**Background**

Cell builders who equip contract machine shops need a floor-standing, six-axis industrial robot arm. It takes parts from a rack, loads a lathe or milling machine and puts the finished work back, often through three shifts. They order from a price list, compare suppliers on rated figures, and replace a failed arm within one shift.

**Goals**

- Payload 12 kg; reach 1,441 mm from the vertical axis to the wrist centre.
- Wrist load moments of 26 N m on the fourth axis, 26 N m on the fifth and 11 N m on the sixth.
- A static 353 N at the tool face, three times the payload's weight, without permanent set.
- The wrist centre gets 1.2 m out from the vertical axis at any height from 0.5 to 1.5 m above the floor.
- At least 200°/s on the three main axes and 350°/s on the three wrist axes, also when they move together.
- At least 300° of swing about the vertical.
- Return to a taught point within 0.05 mm.
- Compressed air at 5 bar for two double-acting grippers.

**Constraints**

- 3,000 a year. Works cost at most €12,000, without the controller.
- At most 240 kg complete, on a floor area of 500 x 500 mm without its supply cables, anchored in concrete.
- Tool face to ISO 9409-1-50-4-M6.
- The controller stands in its own cabinet. It supplies 200 V three-phase for each motor, 24 V for brakes and accessories, and 5 V for encoders.
- ISO 10218-1. The main axes need mechanical end stops that hold at full speed and load; cheap parts may be spent in doing so.
- Coolant splashes and swarf, 5 to 45 °C.
- Lubricants are changed without taking the arm apart.
- The maker turns, mills, grinds round work, cuts and hardens gears, bends sheet, welds, moulds and paints, but can't grind gear flanks. Its suppliers cast, forge, stamp, extrude and sinter, and stock drives and bearings.

---

## What 12 kg at 1,441 mm does to each joint

The arm is heaviest to hold when stretched level. A moment of 26 N m puts the centre of a 12 kg load 0.22 m beyond the wrist centre. Tool adapter and tool plate weigh about 0.5 kg, so the flange is rated 12.5 kg. With estimated link masses of 14, 24 and 19 kg, the shoulder (J2) holds (14 × 0.32 + 24 × 0.72 + 19 × 1.17 + 12.5 × 1.59) × 9.81 = about 627 N m. The elbow (J3) holds about 234 N m in the same way. The base axis (J1) carries no weight but must swing about 80 kg m².

## Getting the wrist to 1.5 m without a longer arm

The links are 75 mm forward to J2, 640 mm to J3, then 195 up and 700 forward to the wrist centre: 75 + 640 + √(195² + 700²) = 1,441.7 mm. J2 lies 450 above the robot's foot.

| Choice | Taken | Rejected, and why |
|---|---|---|
| Height | 510 mm pedestal, J2 at 960: 1,330 mm out at 1.5 m height | Foot on the floor: only 950 mm out at that height |
| Lower arm | One beam on the right | A fork needs a second hub and bearing, bored in line. The single beam costs 353 N × 0.165 m = 58 N m of twist |
| J1 motor | In the base, below a hollow reducer | On the turret, its 8.6 kg and its leads turn too |
| J5 and J6 motors | In the upper arm, near the wrist | Behind the elbow, their shafts would fill the J4 bore that the hoses need. The price is 2.6 kg × 9.81 × 0.5 m = 13 N m at J3 |

## Six drives from three motor sizes

Standard motors of 8, 3.2 and 0.85 N m serve all axes, which helps the cost aim. J1 to J3 use bought cycloidal reducers, whose main bearings also carry the joints.

| Axis | Needed, N m | Gearing | Rated at joint, N m | Reducer rating, N m |
|---|---|---|---|---|
| J1 | 607 (260°/s in 0.6 s) | 100/28 × 30 | 8 × 107 × 0.8 = 686 | 980 |
| J2 | about 627 | 121 | 8 × 121 × 0.8 = 774 | 1,000 |
| J3 | about 234 | 105 | 3.2 × 105 × 0.8 = 269 | 320 |
| J4 | 26 | 3.2 × 3.2 × 6 | 0.85 × 61.4 × 0.9 = 47 | – |
| J5 | 26 | 1.5 × 40 | 0.85 × 60 × 0.7 = 36 | – |
| J6 | 11 | 1.5 × 20 × 4/3 | 0.85 × 40 × 0.7 = 24 | – |

J2 is the slowest main axis: 5,000 rpm through 121 gives 248°/s, and it is set to 240.

J4 turns on a hollow spindle in two angular bearings whose middles lie 39 mm apart. The 353 N acts 654 mm ahead of the rear one, which puts 353 × 654 / 39 = 5.9 kN on the front one. The arm's own weight adds about 1.5 kN; each is rated 21 kN.

## Gears that run as quenched

Without flank grinding, hardened teeth stay slightly distorted, so each spur gear is cut thin enough to run anyway. Grinding them outside would cost money on every arm. The price is lost motion on reversal. About 0.26 mm of play at the J1 wheel's 75 mm radius, through 30:1, moves the wrist centre by 0.17 mm.

At J4 the last wheel is split. Four springs turn its thin half against the other flank with about 30 N m, above the 26 N m allowed on this axis. The hypoid pairs of J5 and J6 are bought lapped.

## Stops that spend one cheap piece

On J1 to J3 a steel pin in one link meets a bolted dog on the other, with a rubber ring for light touches. J1 carries ½ × 80 × 4.54² = about 820 J. Its soft 25 mm pin bends and takes that up, but not yet the motor's push and rotor too; at the drive's peak torque, 12.2 kN × 37 mm, it stays elastic at about 290 of 345 MPa. On J2 a thin tube on the dog folds, and on J3 the pin bends. This should spare the castings.

J1 has 170° each way, with its stops 1.2° further on.

## Materials and processes at 3,000 a year

| Pieces | Material | Process, and what it asks |
|---|---|---|
| Base | Cast iron | Sand casting; it stands still, so weight is allowed |
| Turret, arms, elbow, wrist, gear cover, guards | A356 | Sand casting; 1.5° draft, 2.5 mm of stock on machined faces |
| Pedestal, panels, brackets | S235 | Laser or saw, pedestal welded; top plate milled flat after welding, as the maker grinds only round work |
| Motor plate, wrist lid, hose bracket | 6061-T6 | Laser; flat shapes |
| Seal holder, tool adapter and plate | 6061-T6 | Turning |
| Gears and countershafts | 16MnCr5 | Hobbed or milled, case-hardened; bores and journals ground |
| Spindle, hub, flange, cable tube, spacers | 42CrMo4 | Turned (spindle forged first), fits ground |
| J1 and J3 pins, J2 and J3 dogs, crush tubes | S355 | Turned, or laser-cut and drilled; left soft |
| J1 dog, J2 pin | 42CrMo4 | Milled; turned |
| Upper arm cover | ABS | Injection moulding; 2.5 mm wall |
| Boot, buffers | NBR | Moulded |
| Boot bush, guide ring | Acetal | Turned; laser |

Sand patterns suit the cost aim. These links mix 7 mm walls with pads of 40 mm, which die casting fills badly, and milling them from solid would turn most of the metal into chips.

In the turret, a curved rib props the shoulder wall each time J1 starts or stops. It meets the wall through a 24 mm radius. The stress there is estimated at 61 MPa and is still to be tested. Sand-cast A356-T6 endures only about 60 MPa of alternating stress, so the turret misses the endurance that three shifts ask for. Rib and wall must be thickened there first, at some weight, and the stress worked out anew. The model below has neither this nor the stronger end stops, and both hold up its release.

## One harness through two turning joints

One connector on the base brings in power, brakes and signals. Where J1 twists it, the harness runs 515 mm between ties, in a greased sleeve. At J4 it has 480 mm for 190° each way. The single wires are fine-stranded and PTFE-insulated. Two valves sit on the elbow, and four 6 mm tubes run from them through the J4 bore. Four C cells in the base keep the encoders' counts.

## Building it and keeping it running

1. Weld and anchor the pedestal; dowel and bolt the base to it.
2. Press the cable tube into the J1 reducer on the bench, so that no press force crosses its bearings, then lower the group in.
3. Add the turret, then the lower arm with both reducers screwed to its inner side.
4. Build the J4 gearbox in the elbow and bolt it on whole. Add the upper arm and the motor plate, then the wrist, which is built aside.
5. Thread the harness, close the covers, fill with lubricant, record the zeros.

Every gear room has a plugged port. The J1 motor comes out downward through a hatch in the pedestal. Dowels put an exchanged robot where the last one stood.

## Check against the brief

- **Payload and reach:** met at the tool face on rated torque, by estimated link masses; 1,441 mm. Tool adapter and tool plate take about 0.5 kg, so a flange rated 12 kg would leave only 11.5 for the load. It is rated 12.5 kg; J1 needs 607 of its 686 N m, J2 627 of 774, J3 234 of 269. J1's rotor comes on top, so its 0.6 s start has to be worked out anew.
- **Wrist moments:** met by the motors, with 47, 36 and 24 N m rated; the bought hypoid pairs' own ratings are still to be confirmed.
- **353 N static:** to be tested. J3 then sees about 420 N m against a reducer rating of 320, so the supplier must confirm the reducer's overload margin, or J3 needs a larger one. J2 sees about 970 of 1,000, so the links must be weighed first. J4 and J5 see up to 353 × 0.14 = 49 N m, above their rated torque but within their peak.
- **1.2 m out from 0.5 to 1.5 m height:** met; 1,330 mm at the worst height.
- **Speed:** met by gearing and motor speed; 240°/s at the slowest main axis, 430°/s at the slowest wrist axis. At 200°/s with the arm stretched, J2's motor must briefly give 6.5 N m × 422 rad/s = 2.7 kW, above its rated 2.5, and J3's about 1.02 kW, above its rated 1, so both torque curves have to be confirmed. J5 drags J6, so J6 falls from 720 to about 560°/s while J5 runs flat out against it.
- **Swing:** met; 340°.
- **0.05 mm return:** to be tested, and only to be expected when a point is approached from the same side. On reversal, the 0.12 mm of play in J6's bevel pair, at 40 mm radius, gives up to 10 minutes of arc, less what its shim takes out. J1's 0.17 mm alone is over the target, so the last stretch to a taught point must be the same every time, in teaching and in work.
- **Grippers' air:** met; two 5/2 valves for up to 8 bar, four tubes.
- **Mass and floor area:** met; an estimated 211 kg, on a plate of 450 x 450 mm. Above the floor, the rear connector reaches 290 mm from the axis.
- **Supply:** met; 200 V motors, 24 V brakes and valves, 5 V encoders.
- **Tool face:** met. Bolt circle, recess and dowel follow the standard, and so do the plate's 63 mm across; on a wider plate, a tool that centres on the outside wouldn't fit.
- **ISO 10218-1 and end stops:** missed on J1 to J3. J1's pin takes up about 30 kN × 28 mm = 840 J, enough for the arm's 820 J alone. The motor's push while the pin bends adds, at peak, 2.5 × 686 N m × 0.2 rad = about 340 J, and its own rotor adds more. J2's tube takes up about 30 kN × 25 mm = 750 J, of which the arm and its fall need 740, and J3's pin about 18 kN × 10 mm = 180 J, which they need in full. There the motors' push adds up to 2.5 × 774 N m × 0.22 rad = about 430 J and 2.5 × 269 N m × 0.104 rad = about 70 J. Both pins and the tube must be sized for rotor and push too; stiffer ones load the castings harder, so base, turret, lower arm and elbow must be checked with them. The stops are then to be tested at full speed. The standard's other demands, such as moving the arm without drive power, are still to be assessed.
- **Coolant and temperature:** to be tested. Motors are IP67, and lip seals, O-rings and gaskets close the gear rooms. The motors' torque at 45 °C must come from their maker.
- **Lubricant change:** met; J1 to J4 have an inlet and an outlet each, the joined wrist rooms three ports.
- **Cost:** not costed; the €12,000 has to be checked before release. Sand castings, unground gears and shared motors serve it.
- **Three shifts:** missed in the turret, at 61 MPa against 60, until it is thickened. The life of reducers and bearings is still to be worked out, and the harness tested in twist.
- **Exchange within one shift:** not shown; it has to be timed.
- **Anchoring:** four bonded M20 studs; their pull at a full-speed stop is yet to be worked out.

Known trade-offs:

- The motors' peak torques exceed the ratings of the J1 to J3 reducers, so the controller's limits must be set to the supplier's overload figures.
- With the tool adapter on, J5 is limited to 135° each way, and a 12 kg load's centre may lie only about 80 mm beyond the tool face.
- The lower arm's J3 dog boss is thick beside 7 mm walls, so the first casting is sectioned there.
- Cut and milled pieces have their edges broken by 0.5 mm wherever a hand can reach, at the cost of some handwork. The drawings ask for it in a note, as the model shows these edges sharp.

design.py (build123d, millimetres) builds the pieces and their assembly, and ends with product, the parts list, where each made piece names the folder of its shop programs. Its other words: bodies: what moves as one, the first standing still; joins: how the copies of a body hold; joints: a tree, each at 0 in the pose drawn; stops: copies that meet at the end of a range; couples: gears, screws, belts and cables; order: each copy with the way it comes from, and how far; show: about six seconds of the product at work; stands: false if it is held, hung or bolted down; mounted: what a wall, door or bench holds; yearly: how many are made in a year; spec: the ratings, loads, sizes and flows of such a product; drives: what moves each axis; tools: tool points with their payload; harnesses: wires and cables with their ends, holds and runs, cut to length; tolerances: datums, sizes and fits that matter, by piece. Part 1 of 5:

FILE: design.py
"""Six-axis industrial robot, 12 kg payload and 1441 mm reach, on its pedestal.

Castings and plates are drawn in the frame of their link: x to the robot's right, y forward, z up.
Round pieces and bought units are drawn about their own z axis.
"""
import math
from collections import defaultdict, namedtuple
from contextlib import contextmanager
from functools import cache

from build123d import *


# ---------------------------------------------------------------- axes

PEDESTAL_H = 510
J2_UP, J2_AHEAD, LOWER_ARM, J4_UP, UPPER_ARM, FLANGE_OUT = 450, 75, 640, 195, 700, 75
POSE = {"J1": -3, "J2": -27, "J3": -52, "J4": 0, "J5": -65, "J6": 0}  # each from the link before
# J5 has the bare flange's; with the integrator's adapter on it, the controller's limit is set to 135 each way.
RANGE = {"J1": (-170, 170), "J2": (-90, 145), "J3": (-85, 220), "J4": (-190, 190), "J5": (-180, 180), "J6": (-450, 450)}
OVERTRAVEL = 1.2  # from the ends of J1, J2 and J3 to their buffers
SPEED = {"J1": 260, "J2": 240, "J3": 260, "J4": 430, "J5": 450, "J6": 720}

FLOOR = Location()
BASE = Pos(0, 0, PEDESTAL_H)
TURRET = BASE * Rot(0, 0, POSE["J1"])
LOWER = TURRET * Pos(0, J2_AHEAD, J2_UP) * Rot(-POSE["J2"], 0, 0)
ELBOW = LOWER * Pos(0, 0, LOWER_ARM) * Rot(POSE["J3"], 0, 0)
UPPER = ELBOW * Pos(0, 0, J4_UP) * Rot(0, POSE["J4"], 0)
WRIST = UPPER * Pos(0, UPPER_ARM, 0) * Rot(POSE["J5"], 0, 0)
HAND = WRIST * Rot(0, POSE["J6"], 0)

X, Y, Z = Vector(1, 0, 0), Vector(0, 1, 0), Vector(0, 0, 1)

# ---------------------------------------------------------------- shop sizes and machined features

STOCK = 2.5  # on cast faces that are machined
DRAFT = 1.5
LEAD_IN = 0.8
SLIP = 0.04  # a spigot under its H7 bore
DOWEL_SLIP = 0.02  # the piece that goes on over a pressed dowel is reamed so much larger
TIGHT = 0.008  # a bearing's journal, k5, or its pressed seat, M7; a shoulder or clamp locates every ring
NIP = 0.03  # a clamped bearing stands so far proud; its shoulder is faced to the measured ring
SHIM, GASKET, GASKET_SET = 0.5, 0.5, 0.45  # a fibre gasket as cut, and squeezed
RUBBER, RUBBER_SET = 1.5, 1.2  # a rubber gasket likewise
PRESS = 0.03  # a gear's seat
PITCH = {3: 0.5, 4: 0.7, 5: 0.8, 6: 1, 8: 1.25, 10: 1.5, 12: 1.75, 16: 2, 20: 2.5}
TAP_DRILL = {3: 2.5, 4: 3.3, 5: 4.2, 6: 5, 8: 6.8, 10: 8.5, 12: 10.2, 16: 14}
CLEAR = {3: 3.4, 4: 4.5, 5: 5.5, 6: 6.6, 8: 9, 10: 11, 12: 13.5, 16: 18, 20: 22}
HEAD = {3: 5.5, 4: 7, 5: 8.5, 6: 10, 8: 13, 10: 16, 12: 18, 16: 24}  # ISO 4762
SOCKET = {3: 2.5, 4: 3, 5: 4, 6: 5, 8: 6, 10: 8, 12: 10, 16: 14}
SPOT = {3: 6, 4: 8, 5: 10, 6: 11, 8: 15, 10: 18, 12: 20, 16: 33}
KEY = {9: (3, 1.4), 10: (3, 1.4), 12: (4, 1.8), 14: (5, 2.3), 15: (5, 2.3), 19: (6, 2.8), 60: (10, 3.3)}  # DIN 6885: width, depth in the hub
DRILL_POINT = math.tan(math.radians(20)) / 2  # of a 140 degree drill, for each mm of diameter
JIG_POINT = 0.3  # of a 118 degree one

# way points out of the metal; at lists points on the face. A pocket's size is a diameter or (width, height, corner radius);
# it starts `above` that face, `cored` is the diameter that the casting leaves free, and an oblong one may be turned.
Pocket = namedtuple("Pocket", "name way at size depth above cored fit turn", defaults=(0, STOCK + 0.5, 0, False, 0))
Counterbore = namedtuple("Counterbore", "name way at d above")
Drilled = namedtuple("Drilled", "name way at d depth tip", defaults=(DRILL_POINT,))
Reamed = namedtuple("Reamed", "name way at d depth tip", defaults=(DRILL_POINT,))
Tapped = namedtuple("Tapped", "name way at d depth")


class DeepFace(Pocket):
    """A shallow pocket that lies too deep beside a wall for an end mill."""


class SideFace(Pocket):
    """An upright face that the rim of a side mill cuts, while the piece stands on its foot."""


class SlipSeat(Pocket):
    """A bored seat that its rings slide into; its edge is only deburred."""


class Groove(Pocket):
    """A round groove for an O-ring; its size is its mean diameter."""
    width = 3


class OblongGroove(Pocket):
    """A groove for an O-ring round an oblong room; its size is that of its middle line."""
    width = 2


class Trough(Groove):
    """A round groove that a gear's teeth run in."""
    width = 10


def on(point, way, turn=0):
    """The place whose z axis is `way`, turned about it."""
    return Plane(Vector(point), x_dir=Y if abs(way.X) > 0.7 else X, z_dir=way).location * Rot(0, 0, turn)


def point(frame, *p):
    return (frame * Pos(Vector(*p))).position


def heading(frame, *way):
    return (point(frame, *way) - frame.position).normalized()


def circle(centre, way, pcd, angles, start=0):
    """Points on a bolt circle: so many, evenly spaced, or at the listed angles."""
    if isinstance(angles, int):
        angles = [k * 360 / angles for k in range(angles)]
    return [point(on(centre, way, start + a), pcd / 2, 0, 0) for a in angles]


def moved(points, by):
    return [Vector(p) + by for p in points]


def middle(threads):
    return sum(map(Vector, threads.at), Vector()) / len(threads.at)


def through(tapped, grip):
    """The clearance holes for those threads, in the piece that they hold."""
    return Drilled(tapped.name, tapped.way, moved(tapped.at, tapped.way * grip), CLEAR[tapped.d], grip + 0.5)


def over_dowel(dowel, grip):
    """The reamed holes for those dowels, through the piece that they locate."""
    return dowel._replace(at=moved(dowel.at, dowel.way * grip), d=dowel.d + DOWEL_SLIP, depth=grip + 0.5)


def seats(tapped, grip, above):
    """The flat seats under those screws' heads."""
    return Counterbore(tapped.name, tapped.way, moved(tapped.at, tapped.way * grip), SPOT[tapped.d], above)


def port(plug, channel, above=3):
    """A lubricant port: the seat of its sealing ring, its thread, and the channel to the gear room."""
    return [Counterbore("port seat", plug.way, plug.at, 15, above), plug, Drilled("grease channel", plug.way, plug.at, TAP_DRILL[plug.d], channel)]


def zero_hole(way, at):
    """Each axis has one on either link; a mastering gauge with two pins drops into the pair only at the axis's zero."""
    return Reamed("zero hole", way, [at], 3, 4)


def drill_depth(cut):
    return cut.depth + (2 * PITCH[cut.d] if isinstance(cut, Tapped) else 1 if isinstance(cut, Reamed) else 0)


def pilot_drill(cut):
    return TAP_DRILL[cut.d] if isinstance(cut, Tapped) else round(cut.d) - 0.15 if isinstance(cut, Reamed) else cut.d


def cutters(cuts):
    """The solids that machined features take away."""
    solids = []
    for cut in cuts:
        if isinstance(cut, Counterbore):
            tool = Solid.make_cylinder(cut.d / 2, cut.above)
        elif isinstance(cut, Groove):
            tool = turned(tube(cut.size - cut.width, cut.size + cut.width, -cut.depth, 0.2))
        elif isinstance(cut, OblongGroove):
            tool = slab(level(-cut.depth) * (centred(cut.size, cut.width / 2) - centred(cut.size, -cut.width / 2)), Z * (cut.depth + 0.2))
        elif isinstance(cut, Pocket) and isinstance(cut.size, tuple):
            tool = slab(level(-cut.depth) * Rot(0, 0, cut.turn) * centred(cut.size), Z * (cut.depth + cut.above))
        elif isinstance(cut, Pocket):
            d = cut.size
            mouth = [(d, -LEAD_IN), (d + 2 * LEAD_IN, 0), (d + 2 * LEAD_IN, 0.2), (0, 0.2)] if cut.fit and not isinstance(cut, SlipSeat) else [(d, cut.above), (0, cut.above)]
            tool = turned([(0, -cut.depth), (d, -cut.depth), *mouth])
        else:
            d, deep = pilot_drill(cut), drill_depth(cut)
            step = [(d, -cut.depth), (cut.d, -cut.depth)] if isinstance(cut, Tapped) else [(cut.d, -deep)] if isinstance(cut, Reamed) else []
            tool = turned([(0, -deep - d * getattr(cut, "tip", DRILL_POINT)), (d, -deep), *step, (cut.d, 0.2), (0, 0.2)])
        solids += [on(p, cut.way) * tool for p in cut.at]
    return solids


# ---------------------------------------------------------------- sketches and features that many pieces share

def side(x):
    return Plane.YZ.offset(x)


def across(y):
    return Plane.XZ.offset(-y)


def level(z):
    return Plane.XY.offset(z)


def outline(corners):
    """A face through corners (u, v), or (u, v, radius) where they are rounded."""
    points, bends, edges = [Vector(*c[:2]) for c in corners], [], []
    for k, (p, corner) in enumerate(zip(points, corners)):
        if len(corner) < 3 or not corner[2]:
            bends.append([p])
            continue
        r, a, b = corner[2], (points[k - 1] - p).normalized(), (points[(k + 1) % len(points)] - p).normalized()
        half = math.acos(a.dot(b)) / 2
        bends.append([p + a * r / math.tan(half), p + (a + b).normalized() * (r / math.sin(half) - r), p + b * r / math.tan(half)])
    for bend, following in zip(bends, bends[1:] + bends[:1]):
        if len(bend) == 3:
            edges.append(Edge.make_three_point_arc(*bend))
        if (bend[-1] - following[0]).length > 1e-6:
            edges.append(Edge.make_line(bend[-1], following[0]))
    return Face(Wire(edges))


def inset(corners, wall):
    """Those corners, listed anticlockwise, moved in by a wall."""
    points, result = [Vector(*c[:2]) for c in corners], []
    for k, (p, corner) in enumerate(zip(points, corners)):
        a, b = Z.cross((p - points[k - 1]).normalized()), Z.cross((points[(k + 1) % len(points)] - p).normalized())
        q = p + (a + b) * wall / (1 + a.dot(b))
        result.append((q.X, q.Y, max(corner[2] - wall, 3)))
    return result


def oblong(u0, u1, v0, v1, r=0):
    return outline([(u0, v0, r), (u1, v0, r), (u1, v1, r), (u0, v1, r)])


def centred(size, grown=0):
    """An oblong of (width, height, corner radius) about the origin, so much larger all round."""
    w, h, r = size
    return oblong(-w / 2 - grown, w / 2 + grown, -h / 2 - grown, h / 2 + grown, r + grown)


def both_sides(half):
    """Those corners, followed by their mirror images about the u axis."""
    return half + [(u, -v, r) for u, v, r in reversed(half)]


def disc(d, u=0, v=0):
    return Pos(u, v) * Face(Wire.make_circle(d / 2))


def slab(face, along, edge=0):
    """That face extruded, with the edge at its far end rounded."""
    solid = Solid.extrude(face, along)
    return solid.fillet(edge, max(solid.faces(), key=lambda f: f.center().dot(along)).edges()) if edge else solid


def rod(d, start, along):
    return Solid.make_cylinder(d / 2, along.length, Plane(Vector(start), z_dir=along))


def flare(height):
    return height * math.tan(math.radians(DRAFT))


def drafted(face, along, edge=0):
    """That face drawn out with the foundry's draft, with the edge at its far end rounded."""
    solid = Solid.extrude_taper(face if face.normal_at().dot(along) > 0 else -face, along, DRAFT)
    return solid.fillet(edge, max(solid.faces(), key=lambda f: f.center().dot(along)).edges()) if edge else solid


def boss(d, top, down):
    """A drafted round boss, from its top down into the casting."""
    return Solid.make_cone(d / 2, d / 2 + flare(down.length), down.length, Plane(Vector(top), z_dir=down))


def turned(profile):
    """A solid of revolution about z, from corners (diameter, z) or (diameter, z, radius)."""
    return Solid.revolve(Plane.XZ * outline([(c[0] / 2, *c[1:]) for c in profile]), 360, Axis.Z)


def tube(bore, d, z0, z1, edge=0):
    if not edge:
        return [(bore, z0), (d, z0), (d, z1), (bore, z1)]
    return [(bore, z0), (d - 2 * edge, z0), (d, z0 + edge), (d, z1 - edge), (d - 2 * edge, z1), (bore, z1)]


def hexagon(flats):
    return outline([(p.X, p.Y) for p in circle((0, 0, 0), Z, flats / math.cos(math.pi / 6), 6)])


def keyway(bore):
    width, depth = KEY[bore]
    return oblong(0, bore / 2 + depth, -width / 2, width / 2)


Gear = namedtuple("Gear", "module teeth")
PRESSURE_ANGLE = math.radians(20)
RUNNING_PLAY = 0.04  # off each gear's teeth, in modules
QUENCH_PLAY = 0.0007  # and for each mm of its pitch circle, which grows and goes oval


def thinning(gear):
    return round(gear.module * (RUNNING_PLAY + QUENCH_PLAY * gear.teeth), 2)


def half_tooth(gear, r, backlash):
    """Half the angle that an involute tooth takes at radius r."""
    pitch = gear.module * gear.teeth / 2
    roll = math.acos(min(pitch * math.cos(PRESSURE_ANGLE) / r, 1))
    return (math.pi * gear.module / 2 - backlash) / (2 * pitch) + math.tan(PRESSURE_ANGLE) - PRESSURE_ANGLE - math.tan(roll) + roll


def tip_d(gear):
    return gear.module * (gear.teeth + 2)


def centres(a, b):
    return a.module * (a.teeth + b.teeth) / 2


def tooth_gaps(gear):
    """The ring that the hob takes out of a blank; a tooth stands on +x."""
    pitch, tip = gear.module * gear.teeth / 2, tip_d(gear) / 2 + 0.1 * gear.module
    root = pitch - 1.25 * gear.module
    foot = max(root, pitch * math.cos(PRESSURE_ANGLE))

    def flank(r, tooth, hand):
        angle = tooth * math.tau / gear.teeth + hand * half_tooth(gear, r, thinning(gear))
        return Vector(r * math.cos(angle), r * math.sin(angle))

    edges = []
    for k in range(gear.teeth):
        for hand in (-1, 1):
            edges.append(Edge.make_three_point_arc(*(flank(r, k, hand) for r in (foot, (foot + tip) / 2, tip))))
            if foot > root:
                edges.append(Edge.make_line(flank(root, k, hand), flank(foot, k, hand)))
        edges += [Edge.make_line(flank(tip, k, -1), flank(tip, k, 1)), Edge.make_line(flank(root, k, 1), flank(root, k + 1, -1))]
    return Face(Wire.make_circle(tip + 1), [Wire(edges)])


def blend(casting, radius, *places):
    """Rounds the inside corners that run through those places."""
    fillet([casting.edges().sort_by_distance(p)[0] for p in places], radius)


def machined(blank, cuts):
    with BuildPart() as piece:
        add(blank)
        add(cutters(cuts), mode=Mode.SUBTRACT)
    return piece.part


def plate(face, along, holes=()):
    """A flat piece of sheet with its holes."""
    with BuildPart() as piece:
        extrude(face, along.length, dir=along.normalized())
        if holes:
            add(cutters(holes), mode=Mode.SUBTRACT)
    return piece.part


def lathe_piece(profile, cuts=()):
    with BuildPart() as piece:
        add(turned(profile))
        if cuts:
            add(cutters(cuts), mode=Mode.SUBTRACT)
    return piece.part


def spur_gear(profile, gear, face, bore=None, cuts=()):
    """A turned blank with teeth from face[0] to face[1], and a keyway if its bore is given."""
    with BuildPart() as piece:
        add(turned(profile))
        extrude(level(face[0]) * tooth_gaps(gear), face[1] - face[0], dir=Z, mode=Mode.SUBTRACT)
        if bore:
            extrude(level(face[0]) * keyway(bore), 50, both=True, mode=Mode.SUBTRACT)
        if cuts:
            add(cutters(cuts), mode=Mode.SUBTRACT)
    return piece.part


def bored_blank(bore, d, z0, z1):
    """A wheel's blank, with a lead-in at both ends of its bore."""
    return [(bore, z0 + 0.4), (bore + 0.8, z0), (d, z0), (d, z1), (bore + 0.8, z1), (bore, z1 - 0.4)]


def keyseat(d, z, length=10):
    width, depth = KEY[d]
    return Pocket("keyseat", X, [(d / 2, 0, z)], (width, length, width / 2), width - depth + 0.2, 1)


# ---------------------------------------------------------------- bought drives: catalogue sizes

Motor = namedtuple("Motor", "frame length flange pilot pilot_h pcd screw shaft shoulder tip end_screw cap torque rating kg")
LARGE = Motor(130, 190, 14, 110, 4, 145, 8, 19, 8, 27, 6, 32, 8, "2.5 kW, 5000 rpm", 8.6)
MEDIUM = Motor(90, 165, 10, 80, 3, 100, 6, 14, 6, 25, 5, 26, 3.2, "1 kW, 5000 rpm", 3.9)
SMALL = Motor(55, 128, 6, 40, 2.5, 63, 4, 9, 9, 22.5, 3, 20, 0.85, "0.4 kW, 6000 rpm", 1.3)
MOTORS = {"Large motor": LARGE, "Medium motor": MEDIUM, "Small motor": SMALL}

# z runs from the motor's side. flange, discs: from and to; bolts: the carrier's circle, thread and angles
Reducer = namedtuple("Reducer", "d pilot ring flange length discs carrier hollow crank sun pcd screw count bolts ratio rating")
BETWEEN_CRANKS = [a + b for a in (60, 180, 300) for b in (-42, -14, 14, 42)]
J1_UNIT = Reducer(250, 200, 186, (6, 48), 53, (9, 31), 176, 66, 116, 64, 228, 10, 12, (140, 10, [67.5 + 22.5 * k for k in range(12)]), 30, "hollow, 980 N m")
J2_UNIT = Reducer(190, 160, 142, (13, 31), 66, (22, 54), 130, 36, 76, 20, 175, 8, 16, (84, 10, BETWEEN_CRANKS), 121, "1000 N m")
J3_UNIT = Reducer(146, 118, 106, (26, 50), 68, (22, 56), 96, 28, 56, 16, 133, 6, 16, (64, 8, BETWEEN_CRANKS), 105, "320 N m")
REDUCERS = {"J1": J1_UNIT, "J2": J2_UNIT, "J3": J3_UNIT}
REDUCER_PARTS = {  # finish, material, and grams in each of the three
    "case": ("#26262a paint", "ductile iron", (5900, 2700, 1800)), "carrier": ("blackened steel", "ductile iron", (4700, 3000, 1550)),
    "disc": ("ground steel", "bearing steel", (1100, 1180, 630)), "crank": ("steel", "steel", (140, 175, 125)),
    "main bearing": ("ground steel", "bearing steel", (350, 290, 190)), "input gear": ("steel", "steel", (560, 230, 135)),
    "seal": ("black rubber", "rubber", (80, 60, 40))}

BEARINGS = {  # bore, outside, width, name as sold
    "6000": (10, 26, 8, "BEARING 6000"),
    "Pinion": (12, 32, 10, "angular contact ball bearing 7201 B, 12 x 32 x 10, 40 degrees, 7.6 kN, matched for a light preload"),
    "Cross shaft": (15, 32, 9, "angular contact ball bearing 7002 A, 15 x 32 x 9, 30 degrees, 6.1 kN"),
    "Sleeve": (60, 78, 10, "deep groove ball bearing 6812, 60 x 78 x 10"),
    "Spindle": (100, 125, 13, "thin section bearing 100 x 125 x 13, angular, 21 kN, matched for a light preload"),
    "Wrist": (70, 86, 8, "crossed roller bearing 70 x 86 x 8, 9.8 kN")}
SEALS = {"Tube seal": (50, 62, 5), "Spindle seal": (105, 120, 7), "Nose seal": (65, 80, 8), "Hub seal": (75, 90, 5), "Flange seal": (75, 85, 5), "Sleeve seal": (58, 66, 4)}


def motor_threads(motor, centre, way, depth, turn=0):
    return Tapped("motor screws", way, circle(centre, way, motor.pcd, 4, 45 + turn), motor.screw, depth)


def case_threads(unit, centre, way, depth):
    return Tapped("reducer screws", way, circle(centre, way, unit.pcd, unit.count, 180 / unit.count), unit.screw, depth)


def carrier_threads(unit, place):
    """The threads in a reducer's carrier, for the reducer at that place."""
    pcd, d, angles = unit.bolts
    z, way = (unit.length, Z) if unit is J1_UNIT else (0, -Z)
    return Tapped("carrier screws", heading(place, way), [point(place, p) for p in circle((0, 0, z), Z, pcd, angles)], d, 18)


# ---------------------------------------------------------------- end stops

# J1, J2 and J3 each have a steel pin in a deep socket, which a bolted steel dog on the other link meets at both ends.
# The rubber ring on the pin takes a touch at teaching speed, and the steel holds the drive's peak torque. At full speed one piece yields and is renewed:
#   J1, 820 J: the pin bends by 40 degrees, which gives 28 mm at about 30 kN.
#   J2, 610 J and 130 J of the arm's fall: a tube on the dog folds by 25 mm at about 30 kN.
#   J3, 160 J and 20 J of fall: the pin bends by 19 degrees, which gives 10 mm at about 18 kN.
# The motors' push and their rotors come on top of these energies, so all three pieces are still too weak.
StopPin = namedtuple("StopPin", "d sunk stands radius angle")  # its length in the socket and out of it, and its place about the axis
STOP_PINS = {"J1": StopPin(25, 70, 49, 141, 130), "J2": StopPin(20, 30, 15.5, 112, 112), "J3": StopPin(20, 30, 41, 96, 12)}
PIN_HEAD, PIN_SCREW, BUFFER_D, BUFFER_H = 18, 6, 26, 12
STOP_BUFFER = tube(PIN_HEAD - 0.4, BUFFER_D, 0, BUFFER_H)
PIN_GRIP = STOP_PINS["J2"].sunk + STOP_PINS["J2"].stands - PIN_SCREW - 0.5
PIN_THREAD = Tapped("pin screw", Z, [(0, 0, -STOP_PINS["J2"].sunk)], PIN_SCREW, 13)
STOP_PIN_CUTS = {"J1": [], "J2": [seats(PIN_THREAD, PIN_GRIP, PIN_SCREW + 1), through(PIN_THREAD, PIN_GRIP)],  # a set screw holds J1's pin, a screw through it J2's,
                 "J3": [PIN_THREAD._replace(way=-Z, at=[(0, 0, -STOP_PINS["J3"].sunk)])]}  # and a screw from behind J3's


def pin_place(axis, centre, way):
    return circle(centre, way, 2 * STOP_PINS[axis].radius, [STOP_PINS[axis].angle])


def pin_socket(axis, way, at):
    return Pocket("stop socket", way, at, *STOP_PINS[axis][:2], fit=True)


def at_dog(axis, end=1, lean=0):
    """The pin's place at one end of a dog that lies on +x; its own x axis is the way that it travels, leaning toward the joint's axis."""
    low, high = RANGE[axis]
    return Rot(0, 0, end * (180 - (high - low) / 2 - OVERTRAVEL)) * Pos(STOP_PINS[axis].radius, 0) * Rot(0, 0, -end * (90 + lean))


def in_link(cut, frame):
    """A feature that is given in a dog's own frame, in the frame of the link that carries the dog."""
    return cut._replace(way=heading(frame, cut.way), at=[point(frame, p) for p in cut.at])


def stop_pin_profile(axis):
    d, sunk, top = STOP_PINS[axis][:3]
    return [(0, -sunk), (d - 2, -sunk), (d - SLIP, 1 - sunk), (d - SLIP, top - BUFFER_H), (PIN_HEAD, top - BUFFER_H), (PIN_HEAD, top - LEAD_IN), (PIN_HEAD - 2 * LEAD_IN, top), (0, top)]


def make_stop_pin(axis):
    return lathe_piece(stop_pin_profile(axis), STOP_PIN_CUTS[axis])


def make_stop_buffer():
    return lathe_piece(STOP_BUFFER)


# ---------------------------------------------------------------- pedestal

PLATE_T, FLOOR_PLATE, TOP_PLATE = 20, 450, 360
TOP_T = PLATE_T - 0.5  # milled flat after welding
THIN_SHEET, SHEET, BRACKET_T, PANEL_T, HOSE_BRACKET_T = 2, 3, 4, 5, 8
POST, POST_AT = (80, 60, 4, 8), (130, 128)  # width, depth, wall, corner
POST_L = PEDESTAL_H - PLATE_T - TOP_T
FOOT, FOOT_BOLTS, STUDS, STUD_L = 343, 292, 376, 165
CORNERS = [(-1, -1), (1, -1), (1, 1), (-1, 1)]
STUD_HOLES = Drilled("anchor holes", Z, [(a * STUDS / 2, b * STUDS / 2, PLATE_T) for a, b in CORNERS], CLEAR[20], PLATE_T)
FOOT_THREADS = Tapped("foot screws", Z, [(a * FOOT_BOLTS / 2, b * FOOT_BOLTS / 2, 0) for a, b in CORNERS], 16, PLATE_T + 4)
FOOT_DOWELS = Reamed("dowel holes", Z, [(60, 159, 0), (-158, -60, 0)], 8, 12)  # an exchanged robot stands where the last one stood
HATCH = (-70, 164, -80, 80, 12)  # the J1 motor is unplugged and lowered through it
HATCH_THREADS = Tapped("hatch screws", -Z, [(x, y, -TOP_T) for x in (-50, 140) for y in (-87, 87)], 5, 10)
HATCH_DRAINS = Drilled("drains", Z, [(x, y, -TOP_T) for x in (-58, 152) for y in (-68, 68)], 4, THIN_SHEET)


def make_floor_plate():
    half = FLOOR_PLATE / 2
    return plate(oblong(-half, half, -half, half, 35), Z * PLATE_T, [STUD_HOLES])


def make_top_plate():
    half = TOP_PLATE / 2
    return plate(oblong(-half, half, -half, half, 30) - oblong(*HATCH), -Z * TOP_T, [FOOT_THREADS, FOOT_DOWELS, HATCH_THREADS])


def make_hatch():
    x0, x1, y0, y1, r = HATCH
    return plate(level(-TOP_T) * oblong(x0 - 8, x1 + 8, y0 - 13, y1 + 13, r), -Z * THIN_SHEET, [through(HATCH_THREADS, THIN_SHEET), HATCH_DRAINS])


def make_post():
    width, depth, wall, corner = POST
    with BuildPart() as post:
        with BuildSketch():
            RectangleRounded(width, depth, corner)
            RectangleRounded(width - 2 * wall, depth - 2 * wall, corner - wall, mode=Mode.SUBTRACT)
        extrude(amount=POST_L)
    return post.part


# ---------------------------------------------------------------- base and J1

J1_PINION, J1_WHEEL = Gear(1.5, 28), Gear(1.5, 100)
FOOT_T, FOOT_PAD, BASE_WALL, BASE_EAVES, BASE_TOP, BULGE_TOP = 13, 18, 7, 196, 243, 272
BASE_REAR, BASE_LEFT, BASE_RIGHT = -160, -135, 171
DECK, GEAR_FLOOR = 196, 215  # the J1 motor hangs under the deck
TUBE_SEAL_AT = GEAR_FLOOR - 11 - SEALS["Tube seal"][2]
J1_MOTOR_AT = (centres(J1_PINION, J1_WHEEL), 0, DECK)
J1_PLACE = Pos(0, 0, BASE_TOP - J1_UNIT.flange[0])
BASE_PLAN = [(BASE_LEFT, -98, 25), (-112, BASE_REAR - STOCK, 8), (112, BASE_REAR - STOCK, 8), (BASE_RIGHT, -60, 20),
             (BASE_RIGHT, 80, 20), (100, 140, 25), (-116, 140, 14), (BASE_LEFT, 120, 14)]  # at the eaves
BASE_NECK = [(-126, -52, 120), (-52, -126, 120), (52, -126, 120), (126, -52, 120), (126, 52, 120), (52, 126, 120), (-52, 126, 120), (-126, 52, 120)]
BATTERY_FACE, BATTERY_AT = BASE_LEFT - 7, (-12, 112)
BATTERY_LID = [(-86, 68, 8), (40, 68, 8), (64, 92, 8), (64, 132, 8), (40, 156, 8), (-86, 156, 8)]
PANEL, PANEL_OPENING, BATTERY_OPENING = (-112, 112, 24, 195, 6), (-90, 90, 44, 176, 12), (120, 66, 8)
FEED_PAD, FEED_PAD_SPAN = [(67, 8), (208, 17)], (-87, 65)  # behind the battery rim: height and depth at its foot and top, and its ends
PANEL_THREADS = Tapped("panel screws", -Y, [(x, BASE_REAR, z) for x in (-102, 102) for z in (34, 110, 186)], 5, 11)
BATTERY_THREADS = Tapped("cover screws", -X, [(BATTERY_FACE, y, z) for y, z in ((-79, 76), (-79, 148), (56, 98), (56, 126))], 5, 9)
J1_CASE_THREADS = case_threads(J1_UNIT, (0, 0, BASE_TOP), Z, 17)
J1_MOTOR_THREADS = motor_threads(LARGE, J1_MOTOR_AT, -Z, 13)
BASE_TIE_THREADS = Tapped("cable plate screws", -Y, [(x, 15, 88) for x in (-74, -50)], 6, 12)
BASE_PLUG = Tapped("grease port", Y, [(0, 129, GEAR_FLOOR + 8)], 10, 13)  # inlet of J1; the grease rises through the reducer to the turret's outlet
J1_SOCKET = Reamed("stop socket", Z, pin_place("J1", (0, 0, 236), Z), STOP_PINS["J1"].d, STOP_PINS["J1"].sunk - 1.55, JIG_POINT)  # the pin stands on the drill's cone
SET_SCREW_L = 16
J1_SET_THREAD = Tapped("set screw", Y, [(J1_SOCKET.at[0].X, 139, 204)], 8, 21)
DOG_TRACK = BULGE_TOP - STOCK  # the top of the bulge is faced with the reducer's seat, as the turret's dog passes over it
BASE_CUTS = [
    Pocket("mounting face", -Z, [(0, 0, 0)], (FOOT + 30, FOOT + 30, 40), cored=230),
    DeepFace("motor face", -Z, [J1_MOTOR_AT], (134, 134, 20)), DeepFace("motor pilot", -Z, [J1_MOTOR_AT], LARGE.pilot, LARGE.pilot_h + 0.5),
    Pocket("pinion room", -Z, moved([J1_MOTOR_AT], Z * 4), 48, 35, 0.5, cored=40),
    J1_MOTOR_THREADS, FOOT_DOWELS._replace(way=-Z, depth=FOOT_T + 0.5),
    Pocket("dog track", Z, [(115, 0, DOG_TRACK)], (120, 250, 32)), Pocket("reducer face", Z, [(0, 0, BASE_TOP)], 262, cored=190),
    Pocket("reducer pilot", Z, [(0, 0, BASE_TOP)], J1_UNIT.pilot, 10, cored=155, fit=True),
    Pocket("gear room", Z, [(0, 0, GEAR_FLOOR)], 160, above=19, cored=48),
    Pocket("sleeve bearing seat", Z, [(0, 0, GEAR_FLOOR)], 78, 10, cored=48, fit=True),
    Pocket("ring relief", Z, [(0, 0, GEAR_FLOOR - 10)], 72, 1, 0.5, cored=48),
    Pocket("seal seat", Z, [(0, 0, GEAR_FLOOR - 11)], *SEALS["Tube seal"][1:], cored=48, fit=True), Pocket("tube hole", Z, [(0, 0, TUBE_SEAL_AT)], 55, 7, 0.5, cored=48),
    Pocket("stop seat", Z, J1_SOCKET.at, 31, above=8),
    J1_CASE_THREADS, seats(FOOT_THREADS, FOOT_PAD, 4),
    Pocket("panel face", -Y, [(0, BASE_REAR, 133)], (300, 220, 32), above=4), PANEL_THREADS, Counterbore("pad", -Y, [middle(BASE_TIE_THREADS)], 50, 4), BASE_TIE_THREADS,
    Pocket("port seat", Z, moved(BASE_PLUG.at, Y * 12 - Z * 9), (36, 24, 9), above=32),
    SideFace("battery face", -X, [(BATTERY_FACE, *BATTERY_AT)], (200, 100, 8))]
FOOT_TOOLING = Drilled("tooling holes", Z, [(x, y, FOOT_T) for x, y in ((-158, -95), (-95, 158), (95, 158), (162, -114))], CLEAR[6], FOOT_T + STOCK + 0.5)
BASE_JIG_HOLES = [FOOT_TOOLING, through(FOOT_THREADS, FOOT_PAD), *port(BASE_PLUG, 55)[:0:-1], J1_SOCKET, J1_SET_THREAD, BATTERY_THREADS]


def base_walls(wall=0):
    """The drafted walls up to the eaves, or the room inside them. The panel's side stands upright, against a core."""
    height = BASE_EAVES + STOCK - 0.4 * wall
    walls = drafted(level(-STOCK) * outline(inset(BASE_PLAN, wall - flare(height))), Z * height)
    return walls.split(across(BASE_REAR - STOCK + wall - 0.5), Keep.BOTTOM)


@cache
def base_body():
    half = FOOT / 2
    with BuildPart() as base:
        add(drafted(level(-STOCK) * oblong(-half, half, -half, half, 24), Z * (FOOT_T + STOCK), 4))
        add([boss(40, p, -Z * 12) for p in moved(FOOT_THREADS.at, Z * (FOOT_PAD + STOCK))])
        add(base_walls())
        loft([level(BASE_EAVES) * outline(BASE_PLAN), level(BASE_TOP + STOCK) * outline(BASE_NECK)], ruled=True)
        # the arched bulge over the motor and the flat shoulder with the stop rise beside the reducer
        start = level(BASE_EAVES - 5)
        beside = [(outline([(62, -124, 32), (BASE_RIGHT - 1, -58, 32), (BASE_RIGHT - 1, 72, 32), (62, 124, 32)]), BULGE_TOP, 28),
                  (outline([(BASE_LEFT + 1, 10, 8), (-70, 10, 8), (-70, 139, 8), (-115.5, 139, 13), (BASE_LEFT + 1, 119.5, 13)]), BASE_TOP - 4, 4)]
        add([drafted(start * face, Z * (top - start.origin.Z), edge) - boss(264, (0, 0, BASE_TOP - 3), Z * 40) for face, top, edge in beside])
        add(slab(side(BASE_LEFT + 4) * outline(inset(BATTERY_LID, -2)), X * (BATTERY_FACE - STOCK - BASE_LEFT - 4)))
        fillet(base.edges(Select.NEW), 2)
    return base.part


@cache
def base_casting():
    with BuildPart() as base:
        add(base_body())
        add(base_walls(BASE_WALL), mode=Mode.SUBTRACT)
        add(drafted(level(BASE_EAVES - 5) * outline(inset(BASE_NECK, 1)), Z * 16, 6), mode=Mode.SUBTRACT)
        add(drafted(level(GEAR_FLOOR) * oblong(22, 135, -72, 72, 10), -Z * (GEAR_FLOOR - DECK + STOCK)))
        add(boss(100, (0, 0, DECK + 0.5), Z * 15))
        add(slab(across(15 - STOCK) * outline([(-83, 79, 7), (-41, 79, 7), (-37, 210), (-87, 210)]), Y * 21))
        add([slab(level(10) * oblong(x - 9, x + 9, BASE_REAR + 1, BASE_REAR + 14, 4), Z * 185) for x in (-102, 102)])
        add(slab(level(208) * outline([(-132, 80, 8), (-62, 80, 14), (-62, 137, 8), (-114, 137, 12), (-132, 118, 12)]), -Z * 56, 3))  # round the stop's socket
        # the pad behind the battery rim thickens up into the deck, which feeds the rim as it freezes
        rear, front = FEED_PAD_SPAN
        loft([Pos(BASE_LEFT, 0, z) * outline([(deep / 3, rear), (deep, rear, 3), (deep, front, 3), (deep / 3, front)]) for z, deep in FEED_PAD], ruled=True)
        fillet(base.edges(Select.NEW), 3)
        # cored openings
        add(turned([(0, 190), (49, 190), (50, GEAR_FLOOR + STOCK), (154, GEAR_FLOOR + STOCK, 3), (155, 235.5), (194, 235.5, 3), (195, 250), (0, 250)]), mode=Mode.SUBTRACT)
        add(rod(43, Vector(J1_MOTOR_AT) - Z * 5, Z * 41.5), mode=Mode.SUBTRACT)
        extrude(across(BASE_REAR - 5) * oblong(*PANEL_OPENING), 25, dir=Y, mode=Mode.SUBTRACT)
        extrude(side(BATTERY_FACE - 5) * Pos(*BATTERY_AT) * centred(BATTERY_OPENING), 30, dir=X, mode=Mode.SUBTRACT)
    return base.part


def make_base():
    return machined(base_casting(), BASE_CUTS + BASE_JIG_HOLES)


PANEL_IN, BATTERY_COVER_IN = BASE_REAR - RUBBER_SET, BATTERY_FACE - RUBBER_SET
PANEL_OUT, CONNECTOR_HOLES = PANEL_IN - PANEL_T, (103, 32)  # housing size 16B
CONNECTOR_AT, AIR_IN_AT, EARTH_AT = (-26, PANEL_OUT, 126), (76, PANEL_OUT, 152), (76, PANEL_OUT, 62)
CONNECTOR_THREADS = Tapped("connector screws", -Y, moved([(a * CONNECTOR_HOLES[0] / 2, 0, b * CONNECTOR_HOLES[1] / 2) for a, b in CORNERS], Vector(CONNECTOR_AT)), 4, PANEL_T + 2)
AIR_IN_HOLE = Drilled("air union", -Y, [AIR_IN_AT], 10.5, PANEL_T)
EARTH_THREAD = Tapped("earth screw", -Y, [EARTH_AT], 5, PANEL_T + 2)
HOLDER_THREADS = Tapped("holder screws", -X, [(BATTERY_COVER_IN, BATTERY_AT[0], BATTERY_AT[1] + z) for z in (-18, 18)], 4, 8)


def make_connector_panel():
    x, _, z = CONNECTOR_AT
    face = oblong(*PANEL) - oblong(x - 43, x + 43, z - 18, z + 18, 3)
    return plate(across(PANEL_IN) * face, -Y * PANEL_T, [through(PANEL_THREADS, RUBBER_SET + PANEL_T), CONNECTOR_THREADS, AIR_IN_HOLE, EARTH_THREAD])


def make_battery_cover():
    return plate(side(BATTERY_COVER_IN) * outline(BATTERY_LID), -X * SHEET, [through(BATTERY_THREADS, RUBBER_SET + SHEET), through(HOLDER_THREADS, SHEET)])


def make_panel_gasket():
    return plate(across(BASE_REAR) * (oblong(*PANEL) - oblong(*PANEL_OPENING)), -Y * RUBBER, [through(PANEL_THREADS, RUBBER)])


def make_battery_gasket():
    return plate(side(BATTERY_FACE) * (outline(BATTERY_LID) - Pos(*BATTERY_AT) * centred(BATTERY_OPENING)), -X * RUBBER, [through(BATTERY_THREADS, RUBBER)])


J1_PINION_FACE, J1_WHEEL_FACE = (LARGE.shoulder, 36), (GEAR_FLOOR + 2, GEAR_FLOOR + 16)
J1_PINION_BLANK = [*bored_blank(LARGE.shaft, tip_d(J1_PINION), *J1_PINION_FACE)[:4], (27, 36), (27, 28), (LARGE.shaft, 28)]
J1_WHEEL_BLANK = [(60, GEAR_FLOOR + 0.4), (60.8, GEAR_FLOOR), (66, GEAR_FLOOR), (66, J1_WHEEL_FACE[0]), *bored_blank(60, tip_d(J1_WHEEL), *J1_WHEEL_FACE)[2:]]
TURRET_SEAT = BASE_TOP - J1_UNIT.flange[0] + J1_UNIT.length
TUBE_FLANGE, TUBE_FLANGE_T = 72, 3  # it stops the press 2 mm above the reducer's input sleeve, and the turret shuts it in
CABLE_TUBE = [(44, DECK + 1), (46, DECK), (48.5, DECK), (50, DECK + 2), (50, TURRET_SEAT - 10), (J1_UNIT.hollow - 1, TURRET_SEAT - 10), (J1_UNIT.hollow + PRESS, TURRET_SEAT - 9),
              (J1_UNIT.hollow + PRESS, TURRET_SEAT), (TUBE_FLANGE, TURRET_SEAT), (TUBE_FLANGE, TURRET_SEAT + TUBE_FLANGE_T), (50, TURRET_SEAT + TUBE_FLANGE_T), (44, TURRET_SEAT)]


def make_j1_pinion():
    return spur_gear(J1_PINION_BLANK, J1_PINION, J1_PINION_FACE, LARGE.shaft)


def make_j1_centre_wheel():
    return spur_gear(J1_WHEEL_BLANK, J1_WHEEL, J1_WHEEL_FACE, 60)


def make_cable_tube():
    return lathe_piece(CABLE_TUBE)


# ---------------------------------------------------------------- turret and J2

DISC_D, DISC_UNDER, DISC_TOP, DISC_GRIP, TURRET_PARTING = 210, TURRET_SEAT - 3, 322, 18, 313
J2_MOTOR_X, J2_CARRIER_X, WALL_OUT, SIDE_PADS, CARRIER_GRIP = 68, 97, 108, 116, 13
J2_MOTOR_AT = (J2_MOTOR_X, J2_AHEAD, J2_UP)
J2_PLACE = on((J2_CARRIER_X, J2_AHEAD, J2_UP), X)
SHOULDER_WALL = [(-88, 292, 4), (30, 292, 60), (104, 324, 40), (128, 324, 3), (131, 314, 4), (154, 314, 6), (154, 360, 40), (182, 410, 90), (182, 494, 95), (128, 548, 70), (8, 548, 60), (-88, 410, 25)]
RIB = [(166, DISC_TOP - 8), (200, DISC_TOP - 8), (196, 358, 5), (172, 358, 5)]
HAUNCH_AT, HAUNCH_ROOT, HAUNCH_TIP, HAUNCH_BLEND, HAUNCH_FACE = (70, 305), 76, 62, 24, 44
GUARD_WALL, SHOULDER_GUARD_END, SHELF = 5, -134, 81
SHOULDER_GUARD = [(-78, -48, 20), (-42, -86, 20), (50, -86, 24), (86, -50, 24), (86, 50, 24), (50, 86, 24), (-58, 86, 14), (-78, 54, 20)]  # about J2
TURRET_THREADS, J2_CARRIER_THREADS = carrier_threads(J1_UNIT, J1_PLACE), carrier_threads(J2_UNIT, J2_PLACE)
J2_MOTOR_THREADS = motor_threads(LARGE, J2_MOTOR_AT, -X, 18)
SHOULDER_TOP_THREADS = Tapped("guard screws", Z, [(48, J2_AHEAD + y, J2_UP + SHELF) for y in (-44, -12, 20)], 6, 15)
SHOULDER_FRONT_THREADS = Tapped("guard screws", Y, [(48, J2_AHEAD + SHELF, J2_UP + z) for z in (-25, 25)], 6, 15)
EYE_THREADS = Tapped("lifting eyes", Z, [(-68, -92, 350), (84, 88, 552)], 10, 20)
TURRET_REAR_THREADS = Tapped("cable plate screws", -Y, [(x, -134, 354) for x in (50, 74)], 6, 12)
TURRET_SIDE_THREADS = Tapped("cable plate screws", X, [(SIDE_PADS, y, 326) for y in (-12, 52)], 6, 12)
TURRET_LUG_THREADS = Tapped("equipment threads", X, [(88, -124, z) for z in (333, 347, 361)], 4, 7.1)
# Each dog is drawn about its joint's axis, lying on +x. J1's hangs under the rear lug, and only its tooth reaches down to the pin
J1_DOG_ANGLE = STOP_PINS["J1"].angle - 180
J1_DOG_AT = Rot(0, 0, J1_DOG_ANGLE)
J1_DOG_IN, J1_DOG_W, J1_DOG_L, J1_DOG_H, J1_DOG_GRIP = 109, 40, 64, 45, 16
J1_DOG_UNDER = DOG_TRACK + 3
J1_DOG_SEAT = J1_DOG_UNDER + J1_DOG_H
TOOTH_IN, TOOTH_W, TOOTH_H = 128, 17, 16
J1_DOG_SCREWS = Tapped("dog screws", -Z, [(121, y, J1_DOG_SEAT) for y in (-19.5, 19.5)], 12, 27)
J1_DOG_CUTS = [*(Pocket("beside the tooth", -Z, [(J1_DOG_IN + J1_DOG_W / 2, end * (TOOTH_W / 2 + 17), J1_DOG_UNDER)], (60, 34, 7), TOOTH_H, 0.5) for end in (-1, 1)),
               Pocket("behind the tooth", -Z, [(TOOTH_IN - 14, 0, J1_DOG_UNDER)], (28, 36, 7), TOOTH_H, 0.5),
               seats(J1_DOG_SCREWS, J1_DOG_GRIP, 14), through(J1_DOG_SCREWS, J1_DOG_GRIP)]
J1_DOG_THREADS = in_link(J1_DOG_SCREWS, J1_DOG_AT)
# J2's lies under the reducer on two hardened dowels. Each end carries a closed tube, aimed along the chord that the pin travels as it folds it
J2_DOG_ANGLE = STOP_PINS["J2"].angle - sum(RANGE["J2"]) / 2 + 180
J2_DOG_AT = on((WALL_OUT - 2, J2_AHEAD, J2_UP), X, J2_DOG_ANGLE)
J2_DOG_T, J2_DOG_GRIP, J2_DOG_CIRCLE = 20, 9.5, 220
CRUSH_D, CRUSH_BORE, CRUSH_L, CRUSH_SUNK, CRUSH_LEAN = 16, 13, 52, 6, 6.5
J2_DOG_ENDS = [at_dog("J2", end, CRUSH_LEAN) * Pos(BUFFER_D / 2 + CRUSH_L - CRUSH_SUNK, 0, J2_DOG_T / 2) for end in (-1, 1)]
J2_DOG_SCREWS = Tapped("dog screws", Z, circle((0, 0, 0), Z, J2_DOG_CIRCLE, (-14, 14)), 10, 23)
J2_DOG_DOWELS = Reamed("dog dowels", Z, circle((0, 0, 0), Z, J2_DOG_CIRCLE, (-24.5, 24.5)), 12, 25.5)
J2_DOG_CUTS = [seats(J2_DOG_SCREWS, J2_DOG_GRIP, 11), through(J2_DOG_SCREWS, J2_DOG_GRIP), J2_DOG_DOWELS._replace(way=-Z, d=J2_DOG_DOWELS.d + DOWEL_SLIP, depth=15)]  # blind, which keeps the dowels in
CRUSH_SEATS = [Reamed("tube seat", heading(at, -X), [at.position], CRUSH_D, CRUSH_SUNK - 1.2, JIG_POINT) for at in J2_DOG_ENDS]
CRUSH_TUBE, CRUSH_HOLE = tube(0, CRUSH_D + PRESS, 0, CRUSH_L, 0.4), Drilled("bore", -Z, [(0, 0, 0)], CRUSH_BORE, CRUSH_L - 5)
J2_DOG_THREADS, J2_DOG_HOLES = in_link(J2_DOG_SCREWS, J2_DOG_AT), in_link(J2_DOG_DOWELS, J2_DOG_AT)
# A rubber boot closes the turret's bore with a lip on the harness; the turret squeezes its rim onto the cable tube's flange.
# The greased sleeve turns in an acetal bush in the boot's neck, which keeps it off the steel tube
BOOT_SEAT, BOOT_NECK, BOOT_LIP, BOOT_FOOT, BOOT_TOP = 68, 23.5, 16, TURRET_SEAT + TUBE_FLANGE_T, 342
BOOT_RIM, BOOT_RIM_T, BOOT_RIM_SET = TUBE_FLANGE + 1, 2, 1.6
BUSH_BORE, BUSH_D, BUSH_FOOT, BUSH_TOP = 18, 25, 328, 338
BOOT_BUSH = [(BUSH_BORE + 3, BUSH_FOOT), (BUSH_D, BUSH_FOOT), (BUSH_D, BUSH_TOP - 0.5), (BUSH_D - 1, BUSH_TOP), (BUSH_BORE + 3, BUSH_TOP), (BUSH_BORE, BUSH_TOP - 3), (BUSH_BORE, BUSH_FOOT + 3)]
BOOT_OUTSIDE = [(BOOT_RIM, BOOT_FOOT), (BOOT_RIM, BOOT_FOOT + BOOT_RIM_T), (BOOT_SEAT + 0.8, BOOT_FOOT + BOOT_RIM_T), (BOOT_SEAT + 0.8, DISC_TOP + 2, 5),
                (BUSH_D + 5, BUSH_FOOT + 2, 2), (BUSH_D + 4.5, BOOT_TOP - 1.5, 2), (BOOT_LIP + 2, BOOT_TOP)]

BOOT_INSIDE = [(BOOT_SEAT - 5, BOOT_FOOT), (BOOT_SEAT - 5.6, DISC_TOP - 1, 3), (BOOT_NECK, BUSH_FOOT - 1, 1), (BOOT_NECK, BUSH_TOP), (BUSH_BORE + 3, BUSH_TOP), (BOOT_LIP, BOOT_TOP - 1), (BOOT_LIP, BOOT_TOP)]
J1_GREASE_IN, J1_GREASE_OUT = circle((0, 0, 0), Z, 100, 2, 30)  # the ways into and out of the reducer
J1_OUTLET = Tapped("grease port", Z, [J1_GREASE_OUT + Z * (DISC_TOP - 2)], 10, 13)
TURRET_TOOLING = Drilled("tooling holes", X, [(WALL_OUT, -48, 420), (WALL_OUT, 138, 332)], CLEAR[6], 43)
TURRET_LUGS = Pocket("tooling lugs", X, circle((WALL_OUT, J2_AHEAD, J2_UP), X, 164, 3, 90), 18, above=SIDE_PADS + STOCK - WALL_OUT)
TURRET_PLUG = Tapped("grease port", Y, [(76, J2_AHEAD + 105, J2_UP)], 10, 13)  # inlet of J2
TURRET_CUTS = [
    Pocket("underside", -Z, [(0, 0, DISC_UNDER)], DISC_D + 6, cored=60),
    Pocket("carrier pilot", -Z, [(0, 0, DISC_UNDER)], J1_UNIT.carrier, 3, cored=60, fit=True),
    Pocket("tube recess", -Z, [(0, 0, TURRET_SEAT)], TUBE_FLANGE + 2, TUBE_FLANGE_T + BOOT_RIM_SET, 0.5, cored=60),
    Drilled("carrier screws", -Z, TURRET_THREADS.at, CLEAR[10], DISC_GRIP + 1), *port(J1_OUTLET, 32),
    Pocket("boot seat", -Z, [(0, 0, BOOT_FOOT)], BOOT_SEAT, DISC_TOP - BOOT_FOOT, 0.5, cored=60),
    Pocket("J1 dog seat", -Z, [point(J1_DOG_AT, J1_DOG_IN + 22.8, 0, J1_DOG_SEAT)], (46, J1_DOG_L + 18, 9), above=27, turn=-J1_DOG_ANGLE), J1_DOG_THREADS,
    seats(TURRET_THREADS, DISC_GRIP, 16)._replace(d=19), Counterbore("eye seats", Z, EYE_THREADS.at, 34, 4), EYE_THREADS, SHOULDER_TOP_THREADS,
    TURRET_LUGS, Pocket("bolt head room", X, [(J2_CARRIER_X + 3, J2_AHEAD, J2_UP)], 194, above=9, cored=40),
    Pocket("carrier pilot", X, [(J2_CARRIER_X + 3, J2_AHEAD, J2_UP)], J2_UNIT.carrier, 3, cored=40, fit=True),
    Pocket("J2 dog seat", X, [point(J2_DOG_AT, 88, 0, 0)], (61, 212, 9), above=13, turn=J2_DOG_ANGLE), J2_DOG_THREADS, J2_DOG_HOLES,
    Counterbore("pads", X, TURRET_SIDE_THREADS.at, 24, 4), TURRET_SIDE_THREADS,
    Pocket("motor face", -X, [J2_MOTOR_AT], (134, 134, 12), cored=100),
    Pocket("motor pilot", -X, [J2_MOTOR_AT], LARGE.pilot, J2_CARRIER_X - CARRIER_GRIP - J2_MOTOR_X, cored=40, fit=True),
    J2_MOTOR_THREADS, through(J2_CARRIER_THREADS, CARRIER_GRIP),
    Pocket("pad", -Y, [(64, -134, 342)], (70, 80, 11)), TURRET_REAR_THREADS, *port(TURRET_PLUG, 52),
    SHOULDER_FRONT_THREADS, TURRET_LUG_THREADS, zero_hole(-Y, (0, -112, 300)), zero_hole(Y, (WALL_OUT - 9, J2_AHEAD + 107, J2_UP))]


@cache
def turret_casting():
    inner, j2 = J2_MOTOR_X - STOCK, Pos(0, J2_AHEAD, J2_UP)
    with BuildPart() as turret:
        add(turned([(0, DISC_UNDER - STOCK), (DISC_D - 1.5, DISC_UNDER - STOCK), (DISC_D, TURRET_PARTING), (DISC_D - 1, DISC_TOP, 7), (0, DISC_TOP)]))
        add(slab(side(inner) * outline(SHOULDER_WALL), X * (WALL_OUT - inner), 3))
        add(j2 * on((0, 0, 0), X) * turned([(0, 74), (200, 74), (212, 90, 20), (212, WALL_OUT + 0.5, 3), (0, WALL_OUT + 0.5)]))
        # a curved rib joins the wall to the front of the disc
        rib_side = outline([(-98, 305), (70, 305), (70, DISC_TOP), (-20, 365), (-40, 365), (-98, 320)])
        add(turned(RIB) & slab(across(0) * rib_side, Y * 120) & drafted(level(305) * oblong(-120, 120, 19, 130), Z * 70))
        # it props the wall each time J1 starts and stops, through a haunch that flares into the wall and stays clear of the carrier screws
        haunch = on((inner, *HAUNCH_AT), -X) * turned([(0, -1), (2 * HAUNCH_ROOT, -1), (2 * HAUNCH_ROOT, 0), (HAUNCH_ROOT, 0, HAUNCH_BLEND), (HAUNCH_TIP, inner), (0, inner)])
        screw_room = turned([(0, 280), (RIB[0][0], 280), RIB[0], RIB[3][:2], (0, RIB[3][1])]).split(side(HAUNCH_FACE), Keep.BOTTOM)
        add((haunch & slab(side(WALL_OUT) * outline(SHOULDER_WALL), -X * 2 * WALL_OUT)) - screw_room)
        blend(turret, 8, (HAUNCH_FACE, 72, 330))
        # rear beam with the lifting boss and the cable lug
        add(drafted(level(TURRET_PARTING) * outline([(-70, -108, 6), (-24, -108, 10), (-12, -120, 10), (80, -120, 6), (80, -84, 3), (-70, -84, 3)]), Z * 28, 2.5))
        add(drafted(level(TURRET_PARTING) * oblong(-85, -51, -113, -75, 15), Z * (37 + STOCK)))
        add(slab(across(-84.5) * oblong(40, 88, 315, 368, 7), -Y * (49.5 + STOCK)))
        add(rod(30, (84, 88, 520), Z * (32 + STOCK)))
        add([rod(20, Vector(p) + X * STOCK, -X * 16) for p in TURRET_SIDE_THREADS.at])
        fillet(turret.edges(Select.NEW), 4)
        add(drafted(level(TURRET_PARTING) * oblong(-7, 7, -112.5, -98, 4), -Z * 21, 3))  # the J1 pointer
        add(slab(level(J1_DOG_SEAT - STOCK + 0.5) * outline([(78, -130, 3), (106, -86, 3), (100, -80, 3), (78, -80, 3)]), Z * 27, 2.5))  # the lug flares into the wall
        add(slab(side(90) * disc(18, 77, 315), X * 21, 2.5))  # the knob on the wall's lower edge
        # shelves for the guard
        add(j2 * slab(side(inner + 2) * oblong(-52, 32, SHELF - 12, SHELF, 3), -X * 30))
        add(j2 * slab(side(inner + 2) * oblong(SHELF - 12, SHELF, -36, 36, 3), -X * 30))
        add(turned([(0, 280), (62, 280), (62, DISC_TOP, 8), (90, DISC_TOP), (90, DISC_TOP + 1), (0, DISC_TOP + 1)]), mode=Mode.SUBTRACT)
        add(j2 * on((0, 0, 0), X) * turned([(0, 60), (105, 60), (105, 80.5, 3), (42, 80.5), (42, 102.5), (189, 102.5, 3), (189, 112), (0, 112)]), mode=Mode.SUBTRACT)
        add([rod(TURRET_LUGS.size - 2, p + X * TURRET_LUGS.above, -X * (TURRET_LUGS.above + 8)) for p in TURRET_LUGS.at])
    return turret.part


def make_turret():
    return machined(turret_casting(), [*TURRET_CUTS, TURRET_TOOLING])


def j1_dog_blank():
    return slab(level(J1_DOG_UNDER) * oblong(J1_DOG_IN, J1_DOG_IN + J1_DOG_W, -J1_DOG_L / 2, J1_DOG_L / 2), Z * J1_DOG_H)


def make_j1_dog():
    return machined(j1_dog_blank(), J1_DOG_CUTS)


def j2_dog_face():
    outer, inner = (point(J2_DOG_ENDS[1], 0, v, 0) for v in (11, -11))
    return outline(both_sides([(113, 14, 8), (118, 22, 8), (118, 66, 5), (outer.X, outer.Y, 1.5), (inner.X, inner.Y, 1.5), (80, 50, 0)])) - disc(J2_UNIT.d + 6)


def make_j2_dog():
    return plate(j2_dog_face(), Z * J2_DOG_T, J2_DOG_CUTS + CRUSH_SEATS)


def make_crush_tube():
    return lathe_piece(CRUSH_TUBE, [CRUSH_HOLE])


def make_cable_boot():
    return lathe_piece(BOOT_OUTSIDE + BOOT_INSIDE[::-1])


def make_boot_bush():
    return lathe_piece(BOOT_BUSH)


def cup(corners, mouth, end, wall=0):
    """A motor guard's body along -x: drafted, with a chamfered end. With a wall, the room inside."""
    rows = [(mouth + wall, 0 if wall else -flare(32)), (mouth - 32, 0), (end + 12 + 0.3 * wall, 3), (end + 3 + 0.85 * wall, 8 - 0.15 * wall), (end + 1.2 * wall, 15 - 0.6 * wall)]
    return Solid.make_loft([(side(x) * outline(inset(corners, step + wall))).outer_wire() for x, step in rows], ruled=True)


def guard_pad(threads, mouth):
    """The raised strip under a row of screws, drafted from the guard's mouth."""
    half, (x, y, z) = (Vector(threads.at[0]) - threads.at[-1]).length / 2 + 11, middle(threads)
    return drafted(Plane((mouth, y, z), x_dir=threads.way, z_dir=X) * oblong(1, GUARD_WALL + 2.2, -half, half, 2), X * (x - 10 - mouth))


def guard_cuts(*threads):
    """Wide holes under washers take up the scatter of the cast shelves."""
    return [cut for t in threads for cut in (seats(t, GUARD_WALL, 3)._replace(d=15), through(t, GUARD_WALL)._replace(d=8))]


SHOULDER_GUARD_CUTS = guard_cuts(SHOULDER_TOP_THREADS, SHOULDER_FRONT_THREADS)
SHOULDER_WINDOW = [(-120, -20), (-120, 24, 8), (-70, 24, 20), (-50, 36, 20), (-5, 36, 20), (20, 20, 20), (80, 20), (80, -20)]  # seen from above


@cache
def shoulder_guard_casting():
    j2, mouth = Pos(0, J2_AHEAD, J2_UP), J2_MOTOR_X - STOCK - 1
    with BuildPart() as guard:
        add(j2 * cup(SHOULDER_GUARD, mouth, SHOULDER_GUARD_END))
        add([guard_pad(t, mouth) for t in (SHOULDER_TOP_THREADS, SHOULDER_FRONT_THREADS)])
        add(j2 * cup(SHOULDER_GUARD, mouth, SHOULDER_GUARD_END, GUARD_WALL), mode=Mode.SUBTRACT)
        extrude(level(J2_UP) * outline(SHOULDER_WINDOW), 100, both=True, mode=Mode.SUBTRACT)
    return guard.part


def make_shoulder_guard():
    return machined(shoulder_guard_casting(), SHOULDER_GUARD_CUTS)


def input_gear_profile(unit, motor, start):
    """A reducer's input gear, from the motor's shoulder at `start` to its pilot in the case's end wall."""
    floor, end, hub = start + motor.tip - motor.shoulder + 1, unit.length + 3, unit.hollow - 4
    seat, hole, room = floor + 13, CLEAR[motor.end_screw], SPOT[motor.end_screw]
    return [(motor.shaft, start), (hub, start), (hub, floor + 4), (unit.sun, floor + 10), (unit.sun, end), (room, end), (room, seat), (hole, seat), (hole, floor), (motor.shaft, floor)]


# ---------------------------------------------------------------- lower arm

ARM_FACE, ARM_INNER, ARM_WALL = 128, 131, 7
